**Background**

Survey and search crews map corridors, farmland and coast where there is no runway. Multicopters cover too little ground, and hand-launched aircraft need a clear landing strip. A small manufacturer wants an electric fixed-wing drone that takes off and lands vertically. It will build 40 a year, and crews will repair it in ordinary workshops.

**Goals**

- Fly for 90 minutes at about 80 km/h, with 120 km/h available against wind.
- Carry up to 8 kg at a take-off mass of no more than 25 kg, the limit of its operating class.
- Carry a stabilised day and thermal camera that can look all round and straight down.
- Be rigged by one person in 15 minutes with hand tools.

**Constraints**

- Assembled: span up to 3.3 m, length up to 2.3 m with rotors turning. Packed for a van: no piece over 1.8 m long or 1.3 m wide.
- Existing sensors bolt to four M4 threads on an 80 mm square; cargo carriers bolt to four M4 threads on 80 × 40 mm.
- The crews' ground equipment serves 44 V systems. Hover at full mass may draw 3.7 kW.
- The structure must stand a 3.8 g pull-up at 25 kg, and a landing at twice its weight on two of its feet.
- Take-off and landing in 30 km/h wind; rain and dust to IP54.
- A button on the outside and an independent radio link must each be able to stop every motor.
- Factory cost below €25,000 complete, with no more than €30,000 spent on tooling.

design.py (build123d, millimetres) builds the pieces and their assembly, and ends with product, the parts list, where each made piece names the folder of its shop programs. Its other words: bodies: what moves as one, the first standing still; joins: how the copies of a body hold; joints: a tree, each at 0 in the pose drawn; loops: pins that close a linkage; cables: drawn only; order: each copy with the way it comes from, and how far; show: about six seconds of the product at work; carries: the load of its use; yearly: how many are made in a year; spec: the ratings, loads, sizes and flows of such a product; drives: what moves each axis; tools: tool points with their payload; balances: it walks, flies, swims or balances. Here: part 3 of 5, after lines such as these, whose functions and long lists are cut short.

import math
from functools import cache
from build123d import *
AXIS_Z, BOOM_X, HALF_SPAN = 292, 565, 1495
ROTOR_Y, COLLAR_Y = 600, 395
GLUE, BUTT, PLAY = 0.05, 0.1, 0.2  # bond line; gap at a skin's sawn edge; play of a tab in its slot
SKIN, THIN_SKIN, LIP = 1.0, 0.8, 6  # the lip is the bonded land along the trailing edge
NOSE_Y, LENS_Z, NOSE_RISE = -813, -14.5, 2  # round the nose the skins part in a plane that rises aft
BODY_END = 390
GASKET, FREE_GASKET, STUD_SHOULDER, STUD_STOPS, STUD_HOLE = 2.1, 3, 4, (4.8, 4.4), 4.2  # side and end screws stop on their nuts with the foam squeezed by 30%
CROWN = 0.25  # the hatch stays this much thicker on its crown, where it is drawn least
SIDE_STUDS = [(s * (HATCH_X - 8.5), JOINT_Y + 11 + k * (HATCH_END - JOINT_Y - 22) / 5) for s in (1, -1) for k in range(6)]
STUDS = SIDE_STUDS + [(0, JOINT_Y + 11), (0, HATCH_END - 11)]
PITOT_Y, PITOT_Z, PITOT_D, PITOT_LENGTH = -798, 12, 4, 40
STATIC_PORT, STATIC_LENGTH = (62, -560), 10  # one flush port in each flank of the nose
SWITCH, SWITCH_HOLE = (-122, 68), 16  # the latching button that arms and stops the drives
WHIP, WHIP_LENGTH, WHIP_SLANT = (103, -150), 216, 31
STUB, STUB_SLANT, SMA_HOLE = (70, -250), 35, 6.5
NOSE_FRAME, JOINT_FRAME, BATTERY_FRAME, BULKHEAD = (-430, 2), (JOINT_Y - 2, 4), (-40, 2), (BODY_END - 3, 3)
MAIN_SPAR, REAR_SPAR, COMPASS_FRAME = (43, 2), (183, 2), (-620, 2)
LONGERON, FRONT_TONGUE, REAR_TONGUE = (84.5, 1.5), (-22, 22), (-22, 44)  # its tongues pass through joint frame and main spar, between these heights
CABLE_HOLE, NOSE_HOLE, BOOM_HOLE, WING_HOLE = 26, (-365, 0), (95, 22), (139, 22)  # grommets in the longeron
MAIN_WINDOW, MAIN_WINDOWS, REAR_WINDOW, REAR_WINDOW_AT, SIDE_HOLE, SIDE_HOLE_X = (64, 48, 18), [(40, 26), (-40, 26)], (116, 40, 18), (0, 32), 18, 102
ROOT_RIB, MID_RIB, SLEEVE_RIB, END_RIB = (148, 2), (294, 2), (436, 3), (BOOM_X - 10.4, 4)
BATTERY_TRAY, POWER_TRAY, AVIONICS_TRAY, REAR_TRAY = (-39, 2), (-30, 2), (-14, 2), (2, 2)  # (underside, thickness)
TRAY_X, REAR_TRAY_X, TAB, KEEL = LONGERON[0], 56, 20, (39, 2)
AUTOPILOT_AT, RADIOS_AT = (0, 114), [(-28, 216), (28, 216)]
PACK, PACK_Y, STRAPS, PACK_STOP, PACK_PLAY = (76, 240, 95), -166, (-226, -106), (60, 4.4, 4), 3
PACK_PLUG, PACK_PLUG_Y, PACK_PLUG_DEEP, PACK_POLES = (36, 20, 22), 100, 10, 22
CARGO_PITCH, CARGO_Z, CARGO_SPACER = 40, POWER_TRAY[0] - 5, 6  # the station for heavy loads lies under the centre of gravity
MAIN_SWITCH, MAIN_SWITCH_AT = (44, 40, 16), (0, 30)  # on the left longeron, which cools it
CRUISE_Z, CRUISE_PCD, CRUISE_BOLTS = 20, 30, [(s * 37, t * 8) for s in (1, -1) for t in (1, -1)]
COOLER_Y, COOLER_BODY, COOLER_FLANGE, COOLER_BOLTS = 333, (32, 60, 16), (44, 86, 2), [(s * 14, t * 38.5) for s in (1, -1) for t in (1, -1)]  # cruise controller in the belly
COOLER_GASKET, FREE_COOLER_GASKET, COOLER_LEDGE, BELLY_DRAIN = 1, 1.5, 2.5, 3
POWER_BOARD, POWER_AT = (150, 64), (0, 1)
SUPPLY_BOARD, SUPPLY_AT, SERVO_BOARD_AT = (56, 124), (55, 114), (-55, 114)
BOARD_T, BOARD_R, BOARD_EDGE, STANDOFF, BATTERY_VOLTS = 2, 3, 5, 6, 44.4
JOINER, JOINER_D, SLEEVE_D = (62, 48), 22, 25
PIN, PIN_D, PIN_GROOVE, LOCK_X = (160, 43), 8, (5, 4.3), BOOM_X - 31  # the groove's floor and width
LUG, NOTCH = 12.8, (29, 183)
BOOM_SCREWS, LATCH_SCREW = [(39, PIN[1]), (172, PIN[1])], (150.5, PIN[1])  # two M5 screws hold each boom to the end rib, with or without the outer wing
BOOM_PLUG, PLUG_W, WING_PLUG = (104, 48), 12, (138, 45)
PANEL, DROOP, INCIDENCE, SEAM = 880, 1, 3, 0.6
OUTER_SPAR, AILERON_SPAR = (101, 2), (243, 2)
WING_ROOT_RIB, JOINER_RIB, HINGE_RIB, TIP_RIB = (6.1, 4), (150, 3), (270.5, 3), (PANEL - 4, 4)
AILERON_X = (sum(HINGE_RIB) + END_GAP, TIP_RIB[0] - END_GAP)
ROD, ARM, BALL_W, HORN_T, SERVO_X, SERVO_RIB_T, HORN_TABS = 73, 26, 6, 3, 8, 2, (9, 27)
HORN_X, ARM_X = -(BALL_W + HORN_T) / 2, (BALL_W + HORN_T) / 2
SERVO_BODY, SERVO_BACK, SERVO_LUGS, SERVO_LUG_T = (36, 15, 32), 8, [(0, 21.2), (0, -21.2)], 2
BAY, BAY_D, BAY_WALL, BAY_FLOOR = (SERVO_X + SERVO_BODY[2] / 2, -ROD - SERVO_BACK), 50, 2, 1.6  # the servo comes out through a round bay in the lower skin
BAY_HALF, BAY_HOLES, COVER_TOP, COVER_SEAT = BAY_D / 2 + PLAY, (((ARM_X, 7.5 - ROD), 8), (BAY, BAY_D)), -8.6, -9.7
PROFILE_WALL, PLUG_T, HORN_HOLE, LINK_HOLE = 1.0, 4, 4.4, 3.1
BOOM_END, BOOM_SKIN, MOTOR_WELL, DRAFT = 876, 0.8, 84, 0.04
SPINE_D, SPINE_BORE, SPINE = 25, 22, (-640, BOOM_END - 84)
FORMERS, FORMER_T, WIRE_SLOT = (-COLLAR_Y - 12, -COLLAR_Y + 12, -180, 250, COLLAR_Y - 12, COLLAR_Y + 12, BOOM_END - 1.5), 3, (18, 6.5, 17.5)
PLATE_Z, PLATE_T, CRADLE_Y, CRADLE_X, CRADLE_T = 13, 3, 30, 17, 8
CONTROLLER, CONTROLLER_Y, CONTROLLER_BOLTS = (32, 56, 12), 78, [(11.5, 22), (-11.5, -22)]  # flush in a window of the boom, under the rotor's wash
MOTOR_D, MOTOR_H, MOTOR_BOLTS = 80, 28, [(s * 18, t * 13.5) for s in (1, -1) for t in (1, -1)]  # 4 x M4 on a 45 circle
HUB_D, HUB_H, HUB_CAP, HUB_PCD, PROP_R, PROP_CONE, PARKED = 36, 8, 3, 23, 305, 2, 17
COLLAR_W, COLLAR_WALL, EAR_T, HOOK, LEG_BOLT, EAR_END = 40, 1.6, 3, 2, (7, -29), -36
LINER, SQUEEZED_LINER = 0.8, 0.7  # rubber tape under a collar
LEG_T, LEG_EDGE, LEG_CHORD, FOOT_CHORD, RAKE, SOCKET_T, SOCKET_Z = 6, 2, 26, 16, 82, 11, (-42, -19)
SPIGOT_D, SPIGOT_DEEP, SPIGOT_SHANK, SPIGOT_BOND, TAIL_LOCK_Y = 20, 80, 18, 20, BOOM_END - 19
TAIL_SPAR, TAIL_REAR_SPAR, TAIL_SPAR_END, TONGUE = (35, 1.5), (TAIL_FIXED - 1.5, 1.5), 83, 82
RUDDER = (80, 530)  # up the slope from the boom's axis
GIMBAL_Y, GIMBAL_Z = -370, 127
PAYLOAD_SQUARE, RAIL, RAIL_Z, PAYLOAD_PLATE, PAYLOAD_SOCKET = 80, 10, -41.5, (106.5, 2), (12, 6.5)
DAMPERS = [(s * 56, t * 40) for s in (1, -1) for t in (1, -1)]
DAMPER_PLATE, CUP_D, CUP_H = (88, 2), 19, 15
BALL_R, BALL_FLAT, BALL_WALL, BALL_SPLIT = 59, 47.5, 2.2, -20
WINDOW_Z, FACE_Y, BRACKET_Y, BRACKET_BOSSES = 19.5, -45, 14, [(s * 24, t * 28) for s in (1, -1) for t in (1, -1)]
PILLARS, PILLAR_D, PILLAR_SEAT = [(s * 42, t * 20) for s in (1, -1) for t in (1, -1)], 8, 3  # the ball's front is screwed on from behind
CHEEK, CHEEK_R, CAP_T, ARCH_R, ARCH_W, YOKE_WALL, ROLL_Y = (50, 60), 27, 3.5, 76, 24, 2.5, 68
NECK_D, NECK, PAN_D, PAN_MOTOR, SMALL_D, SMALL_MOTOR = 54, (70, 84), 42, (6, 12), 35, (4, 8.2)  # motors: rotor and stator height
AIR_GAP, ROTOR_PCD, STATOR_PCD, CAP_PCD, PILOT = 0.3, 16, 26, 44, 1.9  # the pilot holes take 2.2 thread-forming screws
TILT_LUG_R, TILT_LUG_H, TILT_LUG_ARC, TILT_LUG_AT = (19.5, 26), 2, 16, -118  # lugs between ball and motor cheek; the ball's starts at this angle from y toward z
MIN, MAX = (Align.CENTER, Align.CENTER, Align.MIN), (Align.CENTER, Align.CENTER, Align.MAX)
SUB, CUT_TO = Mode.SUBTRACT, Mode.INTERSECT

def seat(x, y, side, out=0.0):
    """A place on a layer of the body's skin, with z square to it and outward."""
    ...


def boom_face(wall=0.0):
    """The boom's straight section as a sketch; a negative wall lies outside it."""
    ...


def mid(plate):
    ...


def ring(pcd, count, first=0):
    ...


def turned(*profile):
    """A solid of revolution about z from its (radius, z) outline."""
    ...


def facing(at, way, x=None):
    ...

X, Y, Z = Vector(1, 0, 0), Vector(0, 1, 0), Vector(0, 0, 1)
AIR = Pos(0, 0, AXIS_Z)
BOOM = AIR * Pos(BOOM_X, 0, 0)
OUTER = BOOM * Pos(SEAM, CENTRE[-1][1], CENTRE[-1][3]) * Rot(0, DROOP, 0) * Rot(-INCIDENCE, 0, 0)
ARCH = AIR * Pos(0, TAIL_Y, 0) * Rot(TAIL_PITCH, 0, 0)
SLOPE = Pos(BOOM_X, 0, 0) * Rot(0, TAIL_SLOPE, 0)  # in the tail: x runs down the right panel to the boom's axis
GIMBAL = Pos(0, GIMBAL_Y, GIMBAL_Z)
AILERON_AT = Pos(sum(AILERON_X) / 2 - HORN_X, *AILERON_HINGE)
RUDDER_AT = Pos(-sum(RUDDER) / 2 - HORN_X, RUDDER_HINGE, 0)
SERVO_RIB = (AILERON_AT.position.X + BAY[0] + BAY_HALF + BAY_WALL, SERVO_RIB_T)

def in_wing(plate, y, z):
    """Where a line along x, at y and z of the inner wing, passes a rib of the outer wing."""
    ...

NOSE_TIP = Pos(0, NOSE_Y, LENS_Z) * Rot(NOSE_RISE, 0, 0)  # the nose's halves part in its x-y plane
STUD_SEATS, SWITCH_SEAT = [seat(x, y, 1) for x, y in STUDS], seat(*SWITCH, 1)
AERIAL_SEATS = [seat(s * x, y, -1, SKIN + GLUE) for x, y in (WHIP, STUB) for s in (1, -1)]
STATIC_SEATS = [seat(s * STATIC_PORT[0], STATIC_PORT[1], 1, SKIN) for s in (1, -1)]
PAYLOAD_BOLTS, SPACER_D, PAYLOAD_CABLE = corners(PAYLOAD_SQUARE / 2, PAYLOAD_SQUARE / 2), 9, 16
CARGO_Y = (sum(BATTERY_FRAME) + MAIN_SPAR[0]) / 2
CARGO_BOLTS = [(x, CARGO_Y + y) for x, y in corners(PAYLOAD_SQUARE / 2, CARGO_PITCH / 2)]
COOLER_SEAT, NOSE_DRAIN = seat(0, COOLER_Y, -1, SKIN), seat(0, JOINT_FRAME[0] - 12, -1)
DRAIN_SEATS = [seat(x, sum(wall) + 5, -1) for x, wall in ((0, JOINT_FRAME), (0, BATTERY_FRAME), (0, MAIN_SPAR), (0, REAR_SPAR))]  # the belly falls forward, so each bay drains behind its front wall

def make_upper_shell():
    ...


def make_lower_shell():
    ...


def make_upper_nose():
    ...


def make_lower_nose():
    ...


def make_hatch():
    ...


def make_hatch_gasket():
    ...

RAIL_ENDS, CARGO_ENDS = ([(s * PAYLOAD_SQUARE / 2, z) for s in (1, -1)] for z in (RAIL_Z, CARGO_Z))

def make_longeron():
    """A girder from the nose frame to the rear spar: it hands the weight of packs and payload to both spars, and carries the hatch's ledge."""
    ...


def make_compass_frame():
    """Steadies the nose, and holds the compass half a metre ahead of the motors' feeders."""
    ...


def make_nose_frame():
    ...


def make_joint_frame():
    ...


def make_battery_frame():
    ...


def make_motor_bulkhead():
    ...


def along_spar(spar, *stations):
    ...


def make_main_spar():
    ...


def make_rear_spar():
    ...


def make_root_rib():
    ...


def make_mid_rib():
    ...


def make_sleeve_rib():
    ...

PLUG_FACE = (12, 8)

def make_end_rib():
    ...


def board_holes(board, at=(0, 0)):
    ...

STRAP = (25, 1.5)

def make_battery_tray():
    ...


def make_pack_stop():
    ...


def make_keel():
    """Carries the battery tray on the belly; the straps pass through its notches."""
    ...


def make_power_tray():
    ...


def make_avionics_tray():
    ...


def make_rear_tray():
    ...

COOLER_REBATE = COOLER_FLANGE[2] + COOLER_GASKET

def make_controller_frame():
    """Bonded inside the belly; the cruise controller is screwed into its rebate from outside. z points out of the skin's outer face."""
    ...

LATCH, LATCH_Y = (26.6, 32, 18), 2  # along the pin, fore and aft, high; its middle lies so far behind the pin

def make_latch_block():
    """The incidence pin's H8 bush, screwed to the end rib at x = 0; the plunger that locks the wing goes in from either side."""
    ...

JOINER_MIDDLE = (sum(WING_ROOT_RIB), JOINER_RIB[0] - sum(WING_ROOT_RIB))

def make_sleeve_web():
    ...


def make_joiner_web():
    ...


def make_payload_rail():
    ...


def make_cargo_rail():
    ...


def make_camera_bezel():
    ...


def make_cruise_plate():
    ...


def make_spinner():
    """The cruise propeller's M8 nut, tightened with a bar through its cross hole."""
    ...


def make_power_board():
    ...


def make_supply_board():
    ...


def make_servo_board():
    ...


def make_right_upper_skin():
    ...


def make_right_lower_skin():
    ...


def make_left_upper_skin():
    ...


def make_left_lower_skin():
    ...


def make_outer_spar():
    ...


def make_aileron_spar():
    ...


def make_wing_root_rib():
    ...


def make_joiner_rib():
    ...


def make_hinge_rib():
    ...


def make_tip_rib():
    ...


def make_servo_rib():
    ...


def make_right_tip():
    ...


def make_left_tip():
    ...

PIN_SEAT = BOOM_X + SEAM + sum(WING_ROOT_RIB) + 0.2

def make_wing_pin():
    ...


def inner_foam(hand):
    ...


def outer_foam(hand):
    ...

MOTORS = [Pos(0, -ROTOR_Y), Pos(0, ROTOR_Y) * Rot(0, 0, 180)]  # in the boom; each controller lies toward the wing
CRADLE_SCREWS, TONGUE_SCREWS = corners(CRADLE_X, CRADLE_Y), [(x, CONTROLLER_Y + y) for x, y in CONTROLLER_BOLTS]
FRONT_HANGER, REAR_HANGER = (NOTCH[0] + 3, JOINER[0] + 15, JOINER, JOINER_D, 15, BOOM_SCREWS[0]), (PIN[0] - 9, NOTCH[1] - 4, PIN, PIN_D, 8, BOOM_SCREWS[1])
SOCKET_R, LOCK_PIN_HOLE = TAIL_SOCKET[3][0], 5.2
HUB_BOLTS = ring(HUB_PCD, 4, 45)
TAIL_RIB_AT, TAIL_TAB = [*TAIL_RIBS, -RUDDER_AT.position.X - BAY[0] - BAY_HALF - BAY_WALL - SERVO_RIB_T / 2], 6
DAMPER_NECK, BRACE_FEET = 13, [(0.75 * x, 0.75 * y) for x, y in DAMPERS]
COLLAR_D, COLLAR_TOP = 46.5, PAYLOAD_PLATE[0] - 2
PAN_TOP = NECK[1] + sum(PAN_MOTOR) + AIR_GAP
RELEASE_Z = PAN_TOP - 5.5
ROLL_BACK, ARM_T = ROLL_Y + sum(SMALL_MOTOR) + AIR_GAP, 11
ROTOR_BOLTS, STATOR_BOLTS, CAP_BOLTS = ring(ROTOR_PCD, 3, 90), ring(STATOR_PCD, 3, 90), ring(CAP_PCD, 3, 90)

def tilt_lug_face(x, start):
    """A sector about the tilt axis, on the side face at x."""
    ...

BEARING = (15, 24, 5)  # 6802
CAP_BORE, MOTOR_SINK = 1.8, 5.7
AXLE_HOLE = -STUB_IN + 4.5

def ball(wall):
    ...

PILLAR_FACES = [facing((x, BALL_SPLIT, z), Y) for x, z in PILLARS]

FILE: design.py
def make_ball_back():
    with BuildPart() as back:
        with Locations(*[facing((x, BRACKET_Y + 2, z), Y) for x, z in BRACKET_BOSSES]):
            Cylinder(3.5, 40, align=MIN)
        with Locations(*PILLAR_FACES):
            Cylinder(PILLAR_D / 2, 70, align=MIN)
        add(ball(BALL_WALL / 2), mode=CUT_TO)
        add(ball(0) - ball(BALL_WALL))
        extrude(tilt_lug_face(BALL_FLAT, TILT_LUG_AT), TILT_LUG_H, dir=X)
        with Locations(facing((-BALL_FLAT, 0, 0), X)):
            Cylinder(BEARING[1] / 2 + 3, BEARING[2] + 1.5, align=MIN)
            Cylinder(BEARING[1] / 2 + 0.15, BEARING[2], align=MIN, mode=SUB)  # the bearing is bonded here while the axle centres it
            Cylinder(BEARING[1] / 2 - 1.2, 10, align=MIN, mode=SUB)
        with Locations(facing((BALL_FLAT, 0, 0), X, Y)):
            Cylinder(3.5, 8, mode=SUB)
            with Locations(*ROTOR_BOLTS):
                Cylinder(2.7 / 2, 8, mode=SUB)
        with Locations(*[facing((x, BRACKET_Y + 2, z), Y) for x, z in BRACKET_BOSSES]):
            Cylinder(PILOT / 2, 7, align=MIN, mode=SUB)
        with Locations(*PILLAR_FACES), Locations((0, 0, PILLAR_SEAT)):
            Cylinder(2.4 / 2, 10, mode=SUB)
            Cylinder(5.2 / 2, 70, align=MIN, mode=SUB)
        split(bisect_by=Plane.XZ.offset(-BALL_SPLIT), keep=Keep.BOTTOM)
    return back.part


WINDOWS, WINDOW_T = ((WINDOW_Z, 33), (-WINDOW_Z, 31)), 1.5


def make_ball_front():
    rim = math.sqrt((BALL_R - BALL_WALL) ** 2 - BALL_SPLIT**2)
    with BuildPart() as front:
        with Locations(*PILLAR_FACES):
            Cylinder(PILLAR_D / 2, 30, align=MAX)
        add(ball(BALL_WALL / 2), mode=CUT_TO)
        add(ball(0) - ball(BALL_WALL))
        with BuildSketch(Plane.XZ.offset(-FACE_Y - 3)):
            SlotOverall(2 * WINDOW_Z + 48, 48, rotation=90)
        extrude(amount=20)
        add(ball(-1.5), mode=CUT_TO)
        with BuildSketch(Plane.XZ.offset(-FACE_Y)):
            SlotOverall(2 * WINDOW_Z + 42, 42, rotation=90)
        extrude(amount=20, mode=SUB)
        split(bisect_by=Plane.XZ.offset(-BALL_SPLIT))
        for inset, start in ((-0.3, 2), (0.1, -3)):
            with BuildSketch(Plane.XZ.offset(-BALL_SPLIT)):
                for more, mode in ((inset, Mode.ADD), (1.8, SUB)):
                    add(Face(Wire.make_circle(rim - more)) & Face.make_rect(2 * (BALL_FLAT - BALL_WALL - more), 200), mode=mode)
            extrude(amount=start)
        with Locations(*PILLAR_FACES):
            Cylinder(PILLAR_D / 2 + PLAY, 5, align=MIN, mode=SUB)
            Cylinder(PILOT / 2, 8, align=MAX, mode=SUB)
        for z, d in WINDOWS:
            with Locations(facing((0, FACE_Y, z), Y)):
                Cylinder(d / 2 + 0.1, WINDOW_T, align=MIN, mode=SUB)
                Cylinder(d / 2 - 1.5, 6, align=MIN, mode=SUB)
    return front.part


CAMERA_SCREWS = [(s * 10, z) for z in (WINDOW_Z, -WINDOW_Z) for s in (1, -1)]


def make_camera_bracket():
    with BuildPart() as bracket:
        with BuildSketch():
            RectangleRounded(62, 76, 12)
            with Locations(*BRACKET_BOSSES, *CAMERA_SCREWS):
                Circle(2.4 / 2, mode=SUB)
        extrude(amount=1, both=True)
    return bracket.part


# ================================================================ bought parts
def screw(kind, d, length):
    """ISO 4762 cap, ISO 7380 button, ISO 10642 countersunk, and tapping screws; the shank points to -z."""
    r = d / 2
    shank = [(0, -length), (r - 0.12 * d, -length), (r, 0.12 * d - length)]
    head = {"ISO4762": [(r, 0), ({2: 1.9, 2.5: 2.25, 3: 2.75, 4: 3.5}.get(d), 0), ({2: 1.9, 2.5: 2.25, 3: 2.75, 4: 3.5}.get(d), d), (0, d)],
            "ISO7380": [(r, 0), (0.95 * d, 0), (0.87 * d, 0.22 * d), (0.4 * d, 0.55 * d), (0, 0.55 * d)],
            "ISO10642": [(r, -0.62 * d), (1.12 * d, 0), (0, 0)],
            "TAPPING": [(r, 0), (0.95 * d, 0), (0.95 * d, 0.5 * d), (0.64 * d, 0.8 * d), (0, 0.8 * d)]}[kind]
    with BuildPart() as part:
        add(turned(*shank, *head))
        with BuildSketch(Plane.XY.offset(head[-1][1])):
            RegularPolygon(0.32 * d, 6, major_radius=False)
        extrude(amount=-0.35 * d, mode=SUB)
    return part.part


HATCH_HEAD, HATCH_THREAD, LOCK_HEAD, LOCK_SHOULDER, LOCK_THREAD = (12, 2.5), 5, (20, 4), (7.6, 11.6), 11  # heads as DIN 653 M3 and M5


def thumb_screw(d, thread, shoulder, head):
    """Its head stands on z = 0, with the shoulder and then the thread below it."""
    (shoulder_r, stop), (r, high) = (shoulder[0] / 2, -shoulder[1]), (head[0] / 2, head[1])
    return turned((0, stop - thread), (0.38 * d, stop - thread), (d / 2, stop - thread + 0.12 * d), (d / 2, stop), (shoulder_r, stop), (shoulder_r, 0), (r, 0), (r, high - 0.5), (r - 0.5, high), (0, high))


def make_wing_latch():
    """A spring plunger; its body seats on z = 0, its pin points up and its knob hangs under the wing."""
    tip = (LATCH[2] - PIN_GROOVE[0]) / 2
    return turned((0, -22), (6, -22), (7, -21), (7, -16), (4.5, -13), (4, -13), (4, 0), (3, 0), (3, 4.5), (2, 4.5), (2, tip), (0, tip))


def nut(d, flats, height):
    with BuildPart() as part:
        with BuildSketch():
            RegularPolygon(flats / 2, 6, major_radius=False, rotation=30)
            Circle(d / 2, mode=SUB)
        extrude(amount=height)
    return part.part


def tube(outside, bore, length):
    return turned((bore / 2, 0), (outside / 2, 0), (outside / 2, length), (bore / 2, length))


def led_in_tube(outside, bore, length, out, within):
    """A tube with a lead-in outside its far end, or inside its near end."""
    return turned(*dict.fromkeys([(bore / 2, within), (bore / 2 + within, 0), (outside / 2, 0), (outside / 2, length - out), (outside / 2 - out, length), (bore / 2, length)]))


def anchor_nut(d):
    """A bonded nut plate; its face is z = 0."""
    return turned((d / 2, 0), (d / 2 + 3.5, 0), (d / 2 + 3.5, 0.8), (d / 2 + 1.2, 0.8), (d / 2 + 1.2, d + 1), (d / 2, d + 1))


# length, width, height, sockets in a row, and where the rows lie
AVIONICS = {"Autopilot": (46, 94, 16, 4, (-41, 17, 29, 41)), "RTK receiver": (34, 40, 14, 2, (-14,)), "ADS-B receiver": (32, 32, 10, 1, (0,)),
            "Data link": (52, 48, 20, 3, (-10, 10)), "Termination unit": (52, 48, 22, 4, (-10, 10))}
SOCKET_DEEP = 4


def sockets(length, width, height, count=0, rows=()):
    return [((k - (count - 1) / 2) * length / (count + 0.5), y, height - SOCKET_DEEP) for y in rows for k in range(count)]


def unit(length, width, height, *rows):
    """A boxed electronic unit that stands on z = 0, with keyed sockets in its top."""
    with BuildPart() as box:
        with BuildSketch():
            RectangleRounded(length, width, min(3, length / 4, width / 4))
        extrude(amount=height)
        for socket in sockets(length, width, height, *rows):
            with Locations(socket):
                Box(7, 4.5, SOCKET_DEEP, align=MIN, mode=SUB)
    return box.part


def make_battery_pack():
    """A keyed socket and a webbing handle lie in its top."""
    with BuildPart() as pack:
        add(unit(*PACK))
        with Locations((0, PACK_PLUG_Y, PACK[2] - PACK_PLUG_DEEP)):
            add(unit(*PACK_PLUG), mode=SUB)
        with BuildSketch(Plane.YZ):
            with Locations((0, PACK[2])):
                RectangleRounded(88, 28, 12)
                RectangleRounded(85, 25, 10.5, mode=SUB)
        extrude(amount=10, both=True)
    return pack.part


def make_autopilot():
    with BuildPart() as pilot:
        add(unit(*AVIONICS["Autopilot"]))
        with Locations((0, -12, AVIONICS["Autopilot"][2])):
            Box(38, 38, 16, align=MIN)
    return pilot.part


def make_lift_controller():
    with BuildPart() as controller:
        add(unit(*CONTROLLER))
        with Locations(*[(x, y, CONTROLLER[2]) for x, y in CONTROLLER_BOLTS]):
            CounterBoreHole(3.4 / 2, 6.2 / 2, 3)
    return controller.part


def make_cruise_controller():
    """Its fins stand on z = 0; four bosses behind the flange set the gasket's squeeze."""
    with BuildPart() as controller:
        with BuildSketch():
            RectangleRounded(*COOLER_FLANGE[:2], 4)
        extrude(amount=-COOLER_FLANGE[2])
        with Locations((0, 0, -COOLER_FLANGE[2] - COOLER_BODY[2])):
            add(unit(*COOLER_BODY))
        with GridLocations(6, 0, 7, 1):
            Box(1.5, COOLER_BODY[1], 4, align=MIN)
        with Locations(*COOLER_BOLTS):
            Cylinder(3, COOLER_REBATE, align=MAX)
            Cylinder(3.4 / 2, 10, mode=SUB)
    return controller.part


def make_controller_gasket():
    with BuildPart() as gasket:
        with BuildSketch(Plane.XY.offset(-COOLER_FLANGE[2])):
            RectangleRounded(COOLER_BODY[0] + 10, COOLER_BODY[1] + 10, 8)
            RectangleRounded(COOLER_BODY[0] + 2, COOLER_BODY[1] + 2, 4, mode=SUB)
        extrude(amount=-FREE_COOLER_GASKET)
    return gasket.part


def edge_strip(width, height, r, t):
    """A rubber channel round a window, in a plate that is t thick about z = 0."""
    with BuildPart() as strip:
        for outside, within, half, mode in ((2.5, -1, t / 2 + 1, Mode.ADD), (3, 0, t / 2, SUB)):
            with BuildSketch():
                RectangleRounded(width + 2 * outside, height + 2 * outside, r + outside)
                RectangleRounded(width + 2 * within, height + 2 * within, r + within, mode=SUB)
            extrude(amount=half, both=True, mode=mode)
    return strip.part


def grommet(hole, bore, t):
    """For a plate that is t thick about z = 0."""
    half = [(hole / 2, t / 2), (hole / 2 + 2, t / 2), (hole / 2 + 2, t / 2 + 1.2), (bore / 2, t / 2 + 1.2)]
    return turned(*half, *((r, -z) for r, z in half[::-1]))


def make_arming_switch():
    """Its collar is bonded in the skin, and its sealed button stands out of it."""
    r = SWITCH_HOLE / 2 - GLUE
    return turned((0, -16), (7, -16), (7, -3), (9.5, -3), (9.5, -1.2), (r, -1.2), (r, 2.4), (6.5, 2.4), (6.5, 4), (0, 4.6))


def make_payload_socket():
    d, height = PAYLOAD_SOCKET
    return turned((4.1, 0), (d / 2, 0), (d / 2, height), (0, height), (0, 4.2), (4.1, 4.2))


def make_lift_stator():
    with BuildPart() as stator:
        add(turned((4.05, 0), (31, 0), (31, 7.5), (20, 7.5), (20, 9.5), (36, 9.5), (36, MOTOR_H - 3.5), (18, MOTOR_H - 3.5), (18, 15), (4.05, 15)))
        with Locations(*MOTOR_BOLTS):
            Cylinder(2, 6.5, align=MIN, mode=SUB)
    return stator.part


def make_lift_rotor():
    with BuildPart() as rotor:
        add(turned((0, 1), (4, 1), (4, 15.1), (16.5, 15.1), (16.5, MOTOR_H - 2.3), (36.6, MOTOR_H - 2.3), (36.6, 9), (MOTOR_D / 2, 9), (MOTOR_D / 2, MOTOR_H - 0.5), (MOTOR_D / 2 - 0.5, MOTOR_H), (0, MOTOR_H)))
        with Locations((0, 0, MOTOR_H - 7.5), (0, 0, MOTOR_H - 12.5)):
            add(tube(MOTOR_D + 2, MOTOR_D - 0.8, 0.6), mode=SUB)  # seams of the bell's steel ring
        with Locations((0, 0, MOTOR_H - 3.8)), PolarLocations(MOTOR_D / 2, 12):
            Box(9, 12, 2.4, mode=SUB)
        with Locations((0, 0, MOTOR_H)), PolarLocations(27, 6):
            Cylinder(6, 6, mode=SUB)
        with Locations(*[(x, y, MOTOR_H) for x, y in HUB_BOLTS]):
            Cylinder(1.5, 9.5, align=MAX, mode=SUB)
    return rotor.part


def propeller(radius, pitch, hub, hand, bolts=(), cone=0):
    """Two twisted blades on a hub that stands on z = 0; hand 1 turns anticlockwise seen from +z."""
    sections = []
    for share, chord, thick in ((0.03, 0.07, 0.02), (0.1, 0.085, 0.017), (0.22, 0.14, 0.014), (0.4, 0.165, 0.012), (0.62, 0.14, 0.009), (0.84, 0.095, 0.006), (1, 0.035, 0.003)):
        r = share * radius
        twist = min(math.degrees(math.atan2(pitch, 2 * math.pi * r)), 80 * share)
        place = Plane.YZ.offset(r).location * Pos(0, hub[1] / 2 + max(r - hub[0], 0) * math.tan(math.radians(cone))) * Rot(0, 0, hand * twist)
        c, t = chord * radius / 2, thick * radius / 2
        sections.append(Wire([Edge.make_three_point_arc((-c, 0), (0, 1.3 * t), (c, 0)), Edge.make_three_point_arc((c, 0), (0, -0.7 * t), (-c, 0))]).moved(place))
    blade = Solid.make_loft(sections)
    with BuildPart() as prop:
        Cylinder(hub[0] / 2, hub[1], align=MIN)
        with PolarLocations(0, 2):
            add(blade)
        Cylinder(hub[2] / 2, 40, mode=SUB)
        for bolt in bolts:
            with Locations(bolt):
                Cylinder(3.2 / 2, 40, mode=SUB)
    return prop.part


CRUISE_MOTOR, CRUISE_HUB = 56, (30, 10, 8.1)


def make_cruise_stator():
    with BuildPart() as stator:
        add(turned((4.05, 0), (24, 0), (25, 3), (25, 9), (21, 9), (21, 45), (4.05, 45)))
        with Locations(*ring(CRUISE_PCD, 4, 45)):
            Cylinder(2, 7, align=MIN, mode=SUB)
    return stator.part


def make_cruise_rotor():
    return turned((0, 1), (4, 1), (4, 45.1), (21.6, 45.1), (21.6, 9.5), (25, 9.5), (25, 46), (15, 52), (15, CRUISE_MOTOR), (4, CRUISE_MOTOR), (4, CRUISE_MOTOR + 23), (0, CRUISE_MOTOR + 23))


def make_servo_case():
    """z is the output shaft, which leaves the case at z = 0; two flat lugs lie in its middle plane."""
    with BuildPart() as case:
        with BuildSketch(facing((-SERVO_BACK, 0, -SERVO_BODY[2] / 2), Y, Z)):
            SlotCenterPoint((0, 0), SERVO_LUGS[0], 6.4)
            with Locations(*SERVO_LUGS):
                Circle(2.4 / 2, mode=SUB)
        extrude(amount=SERVO_LUG_T / 2, both=True)
        with Locations((-SERVO_BACK, 0)):
            Box(*SERVO_BODY, align=MAX)
        Cylinder(3.05, 8, align=MAX, mode=SUB)
    return case.part


def make_servo_arm():
    top = SERVO_X - BALL_W / 2
    with BuildPart() as arm:
        with Locations((0, 0, top)):
            Cylinder(3, top + 8, align=MAX)
        with BuildSketch(Plane.XY.offset(top)):
            Circle(4.2)
            with Locations((0, ARM / 2)):
                SlotCenterToCenter(ARM, 7, rotation=90)
            with Locations((0, ARM)):
                Circle(LINK_HOLE / 2, mode=SUB)
        extrude(amount=-HORN_T)
    return arm.part


def make_pushrod():
    """An M3 rod with a ball link at each end; its eyes lie on z, at x = 0 and at x = ROD."""
    with BuildPart() as rod:
        with Locations(facing((0, 0, 0), X)):
            add(turned((0, 0), (2.2, 0), (2.2, 15), (1.5, 15), (1.5, ROD - 15), (2.2, ROD - 15), (2.2, ROD), (0, ROD)))
        with Locations((0, 0), (ROD, 0)):
            Cylinder(4, 4.6)
            Cylinder(2.55, 6, mode=SUB)
    return rod.part

def make_link_ball():
    return turned((LINK_HOLE / 2, -3), (3.2, -3), (3.2, -2.4), (2.5, -2.4), (2.5, 2.4), (3.2, 2.4), (3.2, 3), (LINK_HOLE / 2, 3))


SLIP_RING = 2  # its capsule ends this far inside the pan motor's shaft


def gimbal_stator(d, heights):
    """z runs from the rotor's face to the stator's back."""
    start, end = heights[0] + AIR_GAP, sum(heights) + AIR_GAP
    with BuildPart() as stator:
        add(turned((5.05, start), (d / 2, start), (d / 2, end), (5.05, end)))
        if d == PAN_D:
            add(turned((0, SLIP_RING), (3.4, SLIP_RING), (3.4, end - 1.5), (6, end - 1.5), (6, end), (4, end), (4, end + 4), (0, end + 4)))
            with Locations(*[facing((s * d / 2, 0, RELEASE_Z - NECK[1]), X * s) for s in (1, -1)]):
                Cylinder(1.5, 5, align=MAX, mode=SUB)
        else:
            with Locations(*[(x, y, end) for x, y in STATOR_BOLTS]):
                Cylinder(1.25, 5.5, align=MAX, mode=SUB)
    return stator.part


def gimbal_rotor(d, heights):
    with BuildPart() as rotor:
        add(turned((3.5, 0), (d / 2, 0), (d / 2, heights[0]), (5, heights[0]), (5, sum(heights) - 1.5), (3.5, sum(heights) - 1.5)))
        with Locations(*ROTOR_BOLTS):
            Cylinder(1.25, heights[0], align=MIN, mode=SUB)
    return rotor.part


def make_damper():
    """A silicone grommet on a steel sleeve; its groove starts on z = 0."""
    t = DAMPER_PLATE[1]
    return turned((2.05, -7), (7, -7), (8.5, -5), (8, -3.2), (11, -2.2), (11, 0), (DAMPER_NECK / 2, 0), (DAMPER_NECK / 2, t), (8.5, t), (8.5, t + 1.5), (2.05, t + 1.5))


def camera(side, depth, lens):
    """Stands with its back on z = 0, and looks along z."""
    front = BRACKET_Y - FACE_Y - 4
    with BuildPart() as part:
        Box(side, side, depth, align=MIN)
        Cylinder(lens / 2, front, align=MIN)
        with Locations((0, 0, front - lens / 2 - 1)):
            Sphere(lens / 2 + 2)
        with Locations((10, 0), (-10, 0)):
            Cylinder(1, 4.5, align=MIN, mode=SUB)
        Box(side, side, 2 * front + 4, mode=CUT_TO)
    return part.part


def aerial_way(slant):
    return Vector(math.sin(math.radians(slant)), 0, -math.cos(math.radians(slant)))


def aerial_place(seat_at, slant):
    """An antenna's seat, turned so that its joint bends toward x."""
    square, way = Plane(seat_at).z_dir, aerial_way(slant)
    return facing(seat_at.position, square, way - square * square.dot(way))


def aerial(seat_at, slant, profile, rivets=()):
    """A jointed antenna on an SMA bulkhead stud; z is square to the skin, whose outer face is z = 0."""
    bend = math.radians(Plane(seat_at).z_dir.get_angle(aerial_way(slant)))
    way = Vector(math.sin(bend), 0, math.cos(bend))
    with BuildPart() as part:
        add(turned((0, -6.5), (3.15, -6.5), (3.15, 0), (5.5, 0), (5.5, 3), (0, 3)))
        with Locations(facing((0, 0, 4.5), way)):
            add(turned(*profile))
        for along, d, length in rivets:
            with Locations(facing(Z * 4.5 + way * along, Y)):
                Cylinder(d / 2, length)
    return part.part


def make_whip():
    end = WHIP_LENGTH - 4.5
    return aerial(AERIAL_SEATS[0], WHIP_SLANT, [(0, -2.5), (4, -2.5), (6.8, 0), (6.8, 18), (5, 25), (4.2, end - 10), (2.8, end - 2), (1.2, end), (0, end)], [(3, 5, 15), (21, 3, 13.6)])


def make_stub():
    return aerial(AERIAL_SEATS[2], STUB_SLANT, [(0, -2), (3, -2), (5.2, 1.5), (5.2, 14), (6.2, 14), (6.2, 21), (5.2, 21), (5.2, 34), (15.5, 35), (15.5, 37.5), (10, 42), (0, 44)])


def make_strap():
    width, height = 2 * PACK[0] + 1, PACK[2] + BATTERY_TRAY[1]
    with BuildPart() as strap:
        with BuildSketch():
            RectangleRounded(width + 2 * STRAP[1], height + 2 * STRAP[1], STRAP[1])
            Rectangle(width, height, mode=SUB)
        extrude(amount=STRAP[0] / 2, both=True)
    return strap.part


def make_collar_liner():
    with BuildPart() as liner:
        extrude(boom_face(-LINER) - boom_face(), COLLAR_W / 2 - 1, both=True)
    return liner.part


def plug_half(length, width, height, male):
    """Half of a blind-mate connector: its mating face is z = 0, and its body lies behind it."""
    with BuildPart() as half:
        Box(length, width, height, align=MAX)
        Box(length - 4, width - 3.5, 4, align=MIN) if male else Box(length - 3.8, width - 3.3, 4.2, align=MAX, mode=SUB)
    return half.part


def tail_plug(male):
    with BuildPart() as half:
        with BuildSketch():
            SlotOverall(WIRE_SLOT[0] - PLAY, WIRE_SLOT[1] - PLAY)
        extrude(amount=-8)
        Box(10, 3, 4, align=MIN) if male else Box(10.2, 3.2, 4.2, align=MAX, mode=SUB)
    return half.part


# ================================================================ where each copy stands; the right side comes first
ACROSS, ALONG, OVER = Plane.XZ.location, Plane.YZ.location, Rot(180, 0, 0)


def left(place, flip="x"):
    """The same place on the left side, for a piece that is its own mirror image along that axis."""
    p = Plane(place)
    origin, x, z = (Vector(-v.X, v.Y, v.Z) for v in (p.origin, p.x_dir, p.z_dir))
    return facing(origin, -z if flip == "z" else z, -x if flip == "x" else x)


def pair(*places, flip="x"):
    return [*places, *(left(p, flip) for p in places)]


def booms(*places):
    return [Pos(s * BOOM_X, 0, AXIS_Z) * p for s in (1, -1) for p in places]


def frame(plate, within=AIR):
    return within * Pos(0, mid(plate)) * ACROSS


def ribs(plate, within=AIR):
    return pair(within * Pos(mid(plate), 0) * ALONG, flip="z")


def on(tray, x=0, y=0, above=0):
    return AIR * Pos(x, y, sum(tray) + above)


LINKAGES = [OUTER * AILERON_AT, ARCH * SLOPE * RUDDER_AT]


def controls(*places, flip="x"):
    """Right and left aileron, then right and left ruddervator."""
    return [p for hinge in LINKAGES for p in pair(*(hinge * q for q in places), flip=flip)]


SURFACE_AT, SERVO_AT = Pos(HORN_X, 0) * ALONG, facing((SERVO_X, -ROD, 0), -X, Y)
HALVES = ((AILERON_X[1] - AILERON_X[0]) / 2, (RUDDER[1] - RUDDER[0]) / 2)
LIFT = booms(*(m * Pos(0, 0, PLATE_Z + PLATE_T) for m in MOTORS))  # front right, rear right, front left, rear left
PROPS = [m * Pos(0, 0, MOTOR_H) * Rot(0, 0, 90 - a) for m, a in zip(LIFT, (PARKED, 0, -PARKED, 0))]
COLLARS = [Pos(0, -COLLAR_Y), Pos(0, COLLAR_Y) * Rot(0, 0, 180)]
CRUISE = AIR * facing((0, BODY_END + PLATE_T, CRUISE_Z), Y, X)
BOARD_POSTS = [on(POWER_TRAY, *p) for p in board_holes(POWER_BOARD, POWER_AT)] + [on(AVIONICS_TRAY, *p) for board in (SUPPLY_AT, SERVO_BOARD_AT) for p in board_holes(SUPPLY_BOARD, board)]
PAN, ROLL, TILT = GIMBAL * Pos(0, 0, NECK[1]) * Rot(0, 0, 180), GIMBAL * facing((0, ROLL_Y, 0), Y, X), GIMBAL * facing((BALL_FLAT, 0, 0), X, Y)
CAPS = [GIMBAL * facing((s * CHEEK[1], 0, 0), X * s, Y * s) for s in (1, -1)]
NOSE = AIR * facing((0, NOSE_Y, LENS_Z), -Y)
JOINER_X = (SLEEVE_RIB[0] - 1, BOOM_X + SEAM + sum(JOINER_RIB) + 2)
SLEEVE_LENGTH, TUBE_LENGTHS = sum(END_RIB) - SLEEVE_RIB[0] + 2, [int(2 * (half - PLUG_T) - 0.5) for half in HALVES]
COOLER, BAYS = AIR * COOLER_SEAT, controls(Pos(*BAY))
PACKS, LATCHES = [on(BATTERY_TRAY, s * (PACK[0] + 1) / 2, PACK_Y) for s in (1, -1)], pair(AIR * Pos(END_RIB[0], *PIN), flip="z")
COMPASS = AIR * facing((0, sum(COMPASS_FRAME), -30), Y, X)

PLACES = {
    # body and inner wing
    "Upper shell": [AIR], "Lower shell": [AIR], "Upper nose": [AIR * NOSE_TIP], "Lower nose": [AIR * NOSE_TIP], "Hatch": [AIR], "Hatch gasket": [AIR],
    "Hatch screw": [AIR * seat(x, y, 1, 2 * SKIN + GASKET) for x, y in SIDE_STUDS], "Hatch end screw": [AIR * seat(x, y, 1, 2 * SKIN + GASKET + CROWN) for x, y in STUDS[len(SIDE_STUDS):]],
    "Anchor nut M3": ([AIR * s * Pos(0, 0, -0.12) * OVER for s in STUD_SEATS] + [p * Pos(0, 0, -POWER_TRAY[1]) * OVER for p in BOARD_POSTS]
                      + [COOLER * Pos(x, y, -COOLER_REBATE - COOLER_LEDGE) * OVER for x, y in COOLER_BOLTS]),
    "Nose frame": [frame(NOSE_FRAME)], "Joint frame": [frame(JOINT_FRAME)], "Battery frame": [frame(BATTERY_FRAME)], "Motor bulkhead": [frame(BULKHEAD)],
    "Main spar": [frame(MAIN_SPAR)], "Rear spar": [frame(REAR_SPAR)], "Compass frame": [frame(COMPASS_FRAME)], "Longeron": ribs(LONGERON),
    "Longeron grommet": [side * Pos(*p) for p in (BOOM_HOLE, WING_HOLE, NOSE_HOLE) for side in ribs(LONGERON)], "Right inner foam": [AIR], "Left inner foam": [AIR],
    "Main edge strip": [frame(MAIN_SPAR) * Pos(*p) for p in MAIN_WINDOWS], "Rear edge strip": [frame(REAR_SPAR) * Pos(*REAR_WINDOW_AT)],
    "Spar grommet": [frame(MAIN_SPAR) * Pos(*p) for p in along_spar(MAIN_SPAR, SIDE_HOLE_X)], "Payload grommet": [AIR * seat(0, GIMBAL_Y, -1, SKIN / 2)],
    "Root rib": ribs(ROOT_RIB), "Mid rib": ribs(MID_RIB), "Sleeve rib": ribs(SLEEVE_RIB), "End rib": ribs(END_RIB), "Keel": ribs(KEEL),
    "Battery tray": [AIR * Pos(0, 0, BATTERY_TRAY[0])], "Power tray": [AIR * Pos(0, 0, POWER_TRAY[0])],
    "Avionics tray": [AIR * Pos(0, 0, AVIONICS_TRAY[0])], "Rear tray": [AIR * Pos(0, 0, REAR_TRAY[0])],
    "Joiner sleeve": pair(AIR * facing((sum(END_RIB), *JOINER), -X)),
    "Sleeve web": pair(AIR * facing(((sum(SLEEVE_RIB) + END_RIB[0]) / 2, sum(MAIN_SPAR), JOINER[1]), Y, X)),
    "Latch block": LATCHES, "Latch screw": pair(AIR * facing((END_RIB[0] - LATCH[0], *LATCH_SCREW), -X)), "Wing latch": pair(AIR * Pos(LOCK_X, PIN[0], PIN[1] - LATCH[2] / 2)),
    "Payload rail": [AIR * Pos(x, GIMBAL_Y, z) for x, z in RAIL_ENDS], "Cargo rail": [AIR * Pos(x, CARGO_Y, z) for x, z in CARGO_ENDS],
    "Rail screw": [AIR * facing((x, y, z), way) for y, way, ends in ((sum(JOINT_FRAME), Y, RAIL_ENDS), (NOSE_FRAME[0], -Y, RAIL_ENDS), (BATTERY_FRAME[0], -Y, CARGO_ENDS), (sum(MAIN_SPAR), Y, CARGO_ENDS)) for x, z in ends],
    "Cargo spacer": [AIR * Pos(x, y, CARGO_Z - RAIL / 2) * OVER for x, y in CARGO_BOLTS],
    "Camera bezel": [NOSE], "Nose camera": [NOSE], "Pitot tube": [AIR * facing((0, PITOT_Y, PITOT_Z), Y)],
    "Airspeed sensor": [AIR * facing((0, sum(NOSE_FRAME), 48), Y, X)], "Static port": [AIR * port * OVER for port in STATIC_SEATS], "Compass": [COMPASS],
    "Whip antenna": pair(AIR * aerial_place(AERIAL_SEATS[0], WHIP_SLANT), flip="y"), "Stub antenna": pair(AIR * aerial_place(AERIAL_SEATS[2], STUB_SLANT), flip="y"),
    "Antenna nut": [AIR * seat(s * x, y, -1) * Pos(0, 0, -0.1) * OVER for x, y in (WHIP, STUB) for s in (1, -1)],
    "Drain flap": [AIR * s * Pos(0, 0, SKIN + GLUE) for s in (*DRAIN_SEATS, NOSE_DRAIN)],
    # supply and avionics
    "Battery pack": PACKS, "Pack plug": [pack * Pos(0, PACK_PLUG_Y, PACK[2] - PACK_PLUG_DEEP) for pack in PACKS],
    "Battery strap": [on(BATTERY_TRAY, 0, y, (PACK[2] - BATTERY_TRAY[1]) / 2) * ACROSS for y in STRAPS],
    "Pack stop": [on(BATTERY_TRAY, 0, PACK_Y + s * (PACK[1] + PACK_STOP[1] + PACK_PLAY) / 2) for s in (1, -1)], "Main fuse": [AIR * facing((30, MAIN_SPAR[0], 62), -Y, X)],
    "Power board": [on(POWER_TRAY, *POWER_AT, STANDOFF)], "Supply board": [on(AVIONICS_TRAY, *SUPPLY_AT, STANDOFF)], "Servo board": [on(AVIONICS_TRAY, *SERVO_BOARD_AT, STANDOFF)],
    "Board spacer": BOARD_POSTS, "Board screw": [p * Pos(0, 0, STANDOFF + BOARD_T) for p in BOARD_POSTS],
    "Anti-spark plug": [AIR * facing((0, sum(BATTERY_FRAME), 52), Y, X)], "Arming switch": [AIR * SWITCH_SEAT],
    "Main switch": [AIR * facing((-LONGERON[0], *MAIN_SWITCH_AT), X, Y)],
    "Autopilot": [on(AVIONICS_TRAY, *AUTOPILOT_AT)], "RTK receiver": [on(REAR_TRAY, -38.5, 262)], "ADS-B receiver": [on(REAR_TRAY, 38, 262)],
    "Data link": [on(REAR_TRAY, *RADIOS_AT[0])], "Termination unit": [on(REAR_TRAY, *RADIOS_AT[1])], "Satellite antenna": [on(REAR_TRAY, 0, 263)],
    # cruise drive
    "Controller frame": [COOLER], "Controller gasket": [COOLER], "Cruise controller": [COOLER], "Flange screw": [COOLER * Pos(*p) for p in COOLER_BOLTS],
    "Cruise plate": [CRUISE * Pos(0, 0, -PLATE_T) * OVER],
    "Cruise stator": [CRUISE], "Cruise rotor": [CRUISE],
    "Cruise motor screw": [CRUISE * Pos(x, y, -PLATE_T) * OVER for x, y in ring(CRUISE_PCD, 4, 45)],
    "Cruise plate screw": [CRUISE * Pos(x, y) for x, y in CRUISE_BOLTS],
    "Anchor nut M4": [CRUISE * Pos(x, y, -PLATE_T - BULKHEAD[1]) * OVER for x, y in CRUISE_BOLTS],
    "Cruise propeller": [CRUISE * Pos(0, 0, CRUISE_MOTOR + CRUISE_HUB[1]) * OVER], "Spinner": [CRUISE * Pos(0, 0, CRUISE_MOTOR + CRUISE_HUB[1])],
    # outer wings
    "Right upper skin": [OUTER], "Right lower skin": [OUTER], "Left upper skin": [left(OUTER)], "Left lower skin": [left(OUTER)],
    "Right tip": [OUTER * Pos(PANEL + BUTT, 0)], "Left tip": [left(OUTER * Pos(PANEL + BUTT, 0))],
    "Outer spar": pair(frame(OUTER_SPAR, OUTER), flip="z"), "Aileron spar": pair(frame(AILERON_SPAR, OUTER), flip="z"),
    "Wing root rib": ribs(WING_ROOT_RIB, OUTER), "Joiner rib": ribs(JOINER_RIB, OUTER), "Hinge rib": ribs(HINGE_RIB, OUTER),
    "Servo rib": ribs(SERVO_RIB, OUTER), "Tip rib": ribs(TIP_RIB, OUTER),
    "Joiner web": pair(OUTER * facing((mid(JOINER_MIDDLE), sum(OUTER_SPAR), in_wing(JOINER_MIDDLE, *JOINER)[1]), Y, X.rotate(Axis.Y, -DROOP))),
    "Right outer foam": [OUTER], "Left outer foam": [left(OUTER)],
    "Joiner": pair(AIR * facing((JOINER_X[1], *JOINER), -X)), "Wing pin": pair(AIR * facing((PIN_SEAT, *PIN), -X)),
    "Wing socket": pair(AIR * facing((BOOM_X, *WING_PLUG), X, Y)), "Wing plug": pair(AIR * facing((BOOM_X, *WING_PLUG), -X, Y)),
    "Wing servo mount": BAYS[:2], "Right wing cover": [BAYS[0]], "Left wing cover": [BAYS[1]],
    # control surfaces and linkages
    "Aileron": controls(SURFACE_AT, flip="z")[:2], "Ruddervator": controls(SURFACE_AT, flip="z")[2:],
    "Aileron tube": controls(SURFACE_AT * Pos(-0.2, 0, -TUBE_LENGTHS[0] / 2))[:2], "Ruddervator tube": controls(SURFACE_AT * Pos(-0.1, 0, -TUBE_LENGTHS[1] / 2))[2:],
    "Aileron horn": controls(SURFACE_AT, flip="z")[:2], "Ruddervator horn": controls(SURFACE_AT, flip="z")[2:],
    "Aileron plug": controls(*(SURFACE_AT * Pos(0, 0, s * (HALVES[0] - PLUG_T / 2)) for s in (-1, 1)), flip="z")[:4],
    "Ruddervator plug": controls(*(SURFACE_AT * Pos(0, 0, s * (HALVES[1] - PLUG_T / 2)) for s in (-1, 1)), flip="z")[4:],
    "Hinge pin": [p for k, half in enumerate(HALVES) for p in controls(*(facing((HORN_X + s * (half - 5), 0, 0), X * s) for s in (-1, 1)))[4 * k:4 * k + 4]],
    "Servo case": controls(SERVO_AT, flip="y"), "Servo arm": controls(SERVO_AT),
    "Servo screw": [bay * Pos(x, y, COVER_SEAT) * OVER for bay in BAYS for x, y in SERVO_LUGS],
    "Pushrod": controls(facing((0, -ROD, -ARM), X, Y), flip="z"),
    "Link ball": controls(*(facing((0, y, -ARM), X) for y in (-ROD, 0))),
    "Link screw": controls(*(facing((-s * BALL_W / 2, y, -ARM), -X * s) for y, s in ((-ROD, 1), (0, -1)))),
    "Link nut": controls(*(facing((s * (BALL_W / 2 + HORN_T), y, -ARM), X * s) for y, s in ((-ROD, 1), (0, -1)))),
    # booms
    "Upper boom": booms(Pos()), "Lower boom": booms(Pos()), "Saddle": booms(Pos()), "Pylon": booms(Pos()),
    "Spine": booms(facing((0, SPINE[0], 0), Y)), "Former": booms(*(Pos(0, y) * ACROSS for y in FORMERS)),
    "Front hanger": booms(Pos(0, sum(FRONT_HANGER[:2]) / 2) * ACROSS), "Rear hanger": booms(Pos(0, sum(REAR_HANGER[:2]) / 2) * ACROSS),
    "Boom screw": pair(*(BOOM * facing((LUG / 2, *p), X) for p in BOOM_SCREWS)), "Seam tape": booms(ACROSS, Rot(0, 0, 180) * ACROSS),
    "Plug post": booms(Pos(0, BOOM_PLUG[0])), "Boom plug": booms(facing((0, BOOM_PLUG[0], 38), Z, Y)), "Boom socket": booms(facing((0, BOOM_PLUG[0], 38), -Z, Y)),
    "Cradle": booms(*(m * Pos(0, s * CRADLE_Y) * ACROSS for m in MOTORS for s in (-1, 1))),
    "Motor plate": LIFT, "Cradle screw": [m * Pos(x, y) for m in LIFT for x, y in CRADLE_SCREWS],
    "Lift controller": [m * Pos(0, CONTROLLER_Y) for m in LIFT], "Controller screw": [m * Pos(x, y, CONTROLLER[2] - 3) for m in LIFT for x, y in TONGUE_SCREWS],
    "Lift stator": LIFT, "Lift rotor": [p * Pos(0, 0, -MOTOR_H) for p in PROPS],
    "Motor screw": [m * Pos(x, y, -PLATE_T) * OVER for m in LIFT for x, y in MOTOR_BOLTS],
    "Clockwise propeller": [PROPS[0], PROPS[3]], "Anticlockwise propeller": [PROPS[1], PROPS[2]],  # the port front rotor turns clockwise, so that the twist of wing and booms helps the yaw
    "Black hub cap": [p * Pos(0, 0, HUB_H) for p in (PROPS[0], PROPS[3])], "Silver hub cap": [p * Pos(0, 0, HUB_H) for p in (PROPS[1], PROPS[2])],
    "Hub screw": [p * Pos(x, y, HUB_H + HUB_CAP) for p in PROPS for x, y in HUB_BOLTS],
    "Tail socket": booms(facing((0, BOOM_END, 0), -Y, X)), "Tail lock screw": booms(Pos(0, TAIL_LOCK_Y, SOCKET_R + LOCK_SHOULDER[1])),
    "Tail jack": booms(facing((0, BOOM_END, WIRE_SLOT[2]), Y, X)), "Tail plug": booms(facing((0, BOOM_END, WIRE_SLOT[2]), -Y, X)),
    # legs
    "Collar liner": booms(*(c * ACROSS for c in COLLARS)), "Collar half": booms(*(c * ACROSS for c in COLLARS)), "Collar hook": booms(*(c * Rot(0, 0, 180) * ACROSS for c in COLLARS)),
    "Leg socket": booms(*COLLARS), "Leg": booms(*(c * ALONG for c in COLLARS)),
    "Leg screw": booms(*(c * facing((SOCKET_T / 2 + EAR_T, s * LEG_BOLT[0], LEG_BOLT[1]), X) for c in COLLARS for s in (1, -1))),
    "Leg nut": booms(*(c * facing((-SOCKET_T / 2 - EAR_T, s * LEG_BOLT[0], LEG_BOLT[1]), -X, Z) for c in COLLARS for s in (1, -1))),
    # tail
    "Upper tail": [ARCH], "Lower tail": [ARCH], "Apex fairing": [ARCH],
    "Tail spar": [frame(TAIL_SPAR, ARCH)], "Tail rear spar": [frame(TAIL_REAR_SPAR, ARCH)],
    "Tail rib": pair(*(ARCH * SLOPE * Pos(-a, 0) * ALONG for a in TAIL_RIB_AT), flip="z"),
    "Right tail root": [BOOM], "Left tail root": [left(BOOM)], "Right tail cone": [BOOM], "Left tail cone": [left(BOOM)],
    "Tail spigot": booms(facing((0, BOOM_END, 0), -Y, X)),
    "Tail servo mount": BAYS[2:], "Right tail cover": [BAYS[2]], "Left tail cover": [BAYS[3]],
    # gimbal
    "Payload spacer": [GIMBAL * Pos(x, y, sum(PAYLOAD_PLATE)) for x, y in PAYLOAD_BOLTS], "Payload plate": [GIMBAL * Pos(0, 0, PAYLOAD_PLATE[0])],
    "Payload screw": [GIMBAL * Pos(x, y, PAYLOAD_PLATE[0]) * OVER for x, y in PAYLOAD_BOLTS],
    "Damper cup": [GIMBAL * Pos(x, y, PAYLOAD_PLATE[0] - CUP_H) for x, y in DAMPERS], "Cup screw": [GIMBAL * Pos(x, y, sum(PAYLOAD_PLATE)) for x, y in DAMPERS],
    "Damper": [GIMBAL * Pos(x, y, DAMPER_PLATE[0]) for x, y in DAMPERS], "Damper washer": [GIMBAL * Pos(x, y, DAMPER_PLATE[0] - 7) * OVER for x, y in DAMPERS],
    "Damper screw": [GIMBAL * Pos(x, y, DAMPER_PLATE[0] - 8) * OVER for x, y in DAMPERS],
    "Damper plate": [GIMBAL * Pos(0, 0, DAMPER_PLATE[0])], "Gimbal collar": [GIMBAL], "Payload socket": [GIMBAL * Pos(0, 0, PAN_TOP)],
    "Brace screw": [GIMBAL * Pos(x, y, DAMPER_PLATE[0]) * OVER for x, y in BRACE_FEET],
    "Release screw": [GIMBAL * facing((s * COLLAR_D / 2, 0, RELEASE_Z), X * s) for s in (1, -1)],
    "Pan stator": [PAN], "Pan rotor": [PAN], "Pan arm": [GIMBAL], "Pan screw": [PAN * Pos(x, y, -3) * OVER for x, y in ROTOR_BOLTS],
    "Gimbal stator": [ROLL, TILT], "Gimbal rotor": [ROLL, TILT], "Yoke": [GIMBAL],
    "Roll stator screw": [ROLL * Pos(x, y, ROLL_BACK + 4 - ROLL_Y) for x, y in STATOR_BOLTS],
    "Rotor screw": [m * Pos(x, y, -wall) * OVER for m, wall in ((ROLL, 3), (TILT, BALL_WALL)) for x, y in ROTOR_BOLTS],
    "Motor cap": CAPS[:1], "Axle cap": CAPS[1:], "Cable bush": [CAPS[1] * facing((-4, 0, AXLE_HOLE), -X)],
    "Tilt stator screw": [CAPS[0] * Pos(x, y, CAP_T) for x, y in STATOR_BOLTS],
    "Cap screw": [c * Pos(x, y, CAP_T - CAP_BORE) for c in CAPS for x, y in CAP_BOLTS],
    "Idler inner ring": [GIMBAL * facing((-BALL_FLAT, 0, 0), X)], "Idler outer ring": [GIMBAL * facing((-BALL_FLAT, 0, 0), X)],
    "Ball back": [GIMBAL], "Ball front": [GIMBAL], "Camera bracket": [GIMBAL * Pos(0, BRACKET_Y + 1) * ACROSS],
    "Pillar screw": [GIMBAL * face * Pos(0, 0, PILLAR_SEAT) for face in PILLAR_FACES],
    "Thermal window": [GIMBAL * facing((0, FACE_Y, WINDOW_Z), Y)], "Day window": [GIMBAL * facing((0, FACE_Y, -WINDOW_Z), Y)],
    "Thermal camera": [GIMBAL * facing((0, BRACKET_Y, WINDOW_Z), -Y, X)], "Zoom camera": [GIMBAL * facing((0, BRACKET_Y, -WINDOW_Z), -Y, X)],
    "Gimbal controller": [GIMBAL * facing((-24, BRACKET_Y, 0), -Y, X)],
    "Camera screw": [GIMBAL * facing((x, BRACKET_Y + 2, z), Y) for x, z in CAMERA_SCREWS],
    "Bracket screw": [GIMBAL * facing((x, BRACKET_Y, z), -Y) for x, z in BRACKET_BOSSES],
}


def copies(name, piece):
    return [place * piece for place in PLACES[name]]


if __name__ == "__main__":
    assembly = Compound(children=[
        *copies("Upper shell", make_upper_shell()),  # Upper shell
        *copies("Lower shell", make_lower_shell()),  # Lower shell
        *copies("Upper nose", make_upper_nose()),  # Upper nose
        *copies("Lower nose", make_lower_nose()),  # Lower nose
        *copies("Hatch", make_hatch()),  # Hatch
        *copies("Hatch gasket", make_hatch_gasket()),  # Hatch gasket
        *copies("Hatch screw", thumb_screw(3, HATCH_THREAD, (STUD_SHOULDER, STUD_STOPS[0]), HATCH_HEAD)),  # Hatch screw
        *copies("Hatch end screw", thumb_screw(3, HATCH_THREAD, (STUD_SHOULDER, STUD_STOPS[1]), HATCH_HEAD)),  # Hatch end screw
        *copies("Anchor nut M3", anchor_nut(3)),  # Anchor nut M3
        *copies("Nose frame", make_nose_frame()),  # Nose frame
        *copies("Joint frame", make_joint_frame()),  # Joint frame
        *copies("Battery frame", make_battery_frame()),  # Battery frame
        *copies("Motor bulkhead", make_motor_bulkhead()),  # Motor bulkhead
        *copies("Main spar", make_main_spar()),  # Main spar
        *copies("Rear spar", make_rear_spar()),  # Rear spar
        *copies("Compass frame", make_compass_frame()),  # Compass frame
        *copies("Longeron", make_longeron()),  # Longeron
        *copies("Longeron grommet", grommet(CABLE_HOLE, 23, LONGERON[1])),  # Longeron grommet
        *copies("Right inner foam", inner_foam(1)),  # Right inner foam
        *copies("Left inner foam", inner_foam(-1)),  # Left inner foam
        *copies("Main edge strip", edge_strip(*MAIN_WINDOW, MAIN_SPAR[1])),  # Main edge strip
        *copies("Rear edge strip", edge_strip(*REAR_WINDOW, REAR_SPAR[1])),  # Rear edge strip
        *copies("Spar grommet", grommet(SIDE_HOLE, 15, MAIN_SPAR[1])),  # Spar grommet
        *copies("Payload grommet", grommet(PAYLOAD_CABLE, 13, SKIN)),  # Payload grommet
        *copies("Root rib", make_root_rib()),  # Root rib
        *copies("Mid rib", make_mid_rib()),  # Mid rib
        *copies("Sleeve rib", make_sleeve_rib()),  # Sleeve rib
        *copies("End rib", make_end_rib()),  # End rib
        *copies("Keel", make_keel()),  # Keel
        *copies("Battery tray", make_battery_tray()),  # Battery tray
        *copies("Power tray", make_power_tray()),  # Power tray
        *copies("Avionics tray", make_avionics_tray()),  # Avionics tray
        *copies("Rear tray", make_rear_tray()),  # Rear tray
        *copies("Joiner sleeve", led_in_tube(SLEEVE_D, JOINER_D, SLEEVE_LENGTH, 0.5, 0.6)),  # Joiner sleeve
        *copies("Sleeve web", make_sleeve_web()),  # Sleeve web
        *copies("Latch block", make_latch_block()),  # Latch block
        *copies("Latch screw", screw("ISO4762", 4, 30)),  # Latch screw
        *copies("Wing latch", make_wing_latch()),  # Wing latch
        *copies("Payload rail", make_payload_rail()),  # Payload rail
        *copies("Cargo rail", make_cargo_rail()),  # Cargo rail
        *copies("Cargo spacer", tube(SPACER_D, 4.3, CARGO_SPACER)),  # Cargo spacer
        *copies("Rail screw", screw("ISO4762", 4, 12)),  # Rail screw
        *copies("Camera bezel", make_camera_bezel()),  # Camera bezel
        *copies("Nose camera", turned((0, -26), (2.9, -26), (2.9, 1.5), (6.3, 1.5), (6.3, 4.5), (4, 4.5), (0, 5.5))),  # Nose camera
        *copies("Pitot tube", tube(PITOT_D, 2.4, PITOT_LENGTH)),  # Pitot tube
        *copies("Airspeed sensor", unit(24, 16, 9)),  # Airspeed sensor
        *copies("Static port", tube(PITOT_D + PLAY - 2 * GLUE, 1.2, STATIC_LENGTH)),  # Static port
        *copies("Compass", unit(20, 20, 7)),  # Compass
        *copies("Whip antenna", make_whip()),  # Whip antenna
        *copies("Stub antenna", make_stub()),  # Stub antenna
        *copies("Antenna nut", nut(6.3, 8, 2)),  # Antenna nut
        *copies("Drain flap", turned((0, 0), (5, 0), (5, 0.5), (0, 0.5))),  # Drain flap
        *copies("Battery pack", make_battery_pack()),  # Battery pack
        *copies("Pack plug", unit(*PACK_PLUG)),  # Pack plug
        *copies("Battery strap", make_strap()),  # Battery strap
        *copies("Pack stop", make_pack_stop()),  # Pack stop
        *copies("Main fuse", unit(54, 18, 14)),  # Main fuse
        *copies("Power board", make_power_board()),  # Power board
        *copies("Supply board", make_supply_board()),  # Supply board
        *copies("Servo board", make_servo_board()),  # Servo board
        *copies("Board spacer", tube(6, 3.2, STANDOFF)),  # Board spacer
        *copies("Board screw", screw("ISO4762", 3, 14)),  # Board screw
        *copies("Anti-spark plug", unit(32, 26, 16)),  # Anti-spark plug
        *copies("Arming switch", make_arming_switch()),  # Arming switch
        *copies("Main switch", unit(*MAIN_SWITCH)),  # Main switch
        *copies("Autopilot", make_autopilot()),  # Autopilot
        *copies("RTK receiver", unit(*AVIONICS["RTK receiver"])),  # RTK receiver
        *copies("ADS-B receiver", unit(*AVIONICS["ADS-B receiver"])),  # ADS-B receiver
        *copies("Data link", unit(*AVIONICS["Data link"])),  # Data link
        *copies("Termination unit", unit(*AVIONICS["Termination unit"])),  # Termination unit
        *copies("Satellite antenna", turned((0, 0), (19, 0), (19, 12), (14, 17), (0, 18))),  # Satellite antenna
        *copies("Controller frame", make_controller_frame()),  # Controller frame
        *copies("Controller gasket", make_controller_gasket()),  # Controller gasket
        *copies("Cruise controller", make_cruise_controller()),  # Cruise controller
        *copies("Flange screw", screw("ISO7380", 3, 10)),  # Flange screw
        *copies("Cruise plate", make_cruise_plate()),  # Cruise plate
        *copies("Cruise stator", make_cruise_stator()),  # Cruise stator

        *copies("Cruise rotor", make_cruise_rotor()),  # Cruise rotor
        *copies("Cruise motor screw", screw("ISO10642", 4, 8)),  # Cruise motor screw
        *copies("Cruise plate screw", screw("ISO4762", 4, 12)),  # Cruise plate screw
        *copies("Anchor nut M4", anchor_nut(4)),  # Anchor nut M4
        *copies("Cruise propeller", propeller(203, 356, CRUISE_HUB, -1)),  # Cruise propeller
        *copies("Spinner", make_spinner()),  # Spinner
        *copies("Right upper skin", make_right_upper_skin()),  # Right upper skin
        *copies("Right lower skin", make_right_lower_skin()),  # Right lower skin
        *copies("Left upper skin", make_left_upper_skin()),  # Left upper skin
        *copies("Left lower skin", make_left_lower_skin()),  # Left lower skin
        *copies("Right tip", make_right_tip()),  # Right tip
        *copies("Left tip", make_left_tip()),  # Left tip
        *copies("Outer spar", make_outer_spar()),  # Outer spar
        *copies("Aileron spar", make_aileron_spar()),  # Aileron spar
        *copies("Wing root rib", make_wing_root_rib()),  # Wing root rib
        *copies("Joiner rib", make_joiner_rib()),  # Joiner rib
        *copies("Hinge rib", make_hinge_rib()),  # Hinge rib
        *copies("Servo rib", make_servo_rib()),  # Servo rib
        *copies("Tip rib", make_tip_rib()),  # Tip rib
        *copies("Joiner", led_in_tube(JOINER_D - 0.1, 18, JOINER_X[1] - JOINER_X[0], 1, 0)),  # Joiner
        *copies("Joiner web", make_joiner_web()),  # Joiner web
        *copies("Right outer foam", outer_foam(1)),  # Right outer foam
        *copies("Left outer foam", outer_foam(-1)),  # Left outer foam
        *copies("Wing pin", make_wing_pin()),  # Wing pin
        *copies("Wing socket", plug_half(*PLUG_FACE, 11.5, False)),  # Wing socket
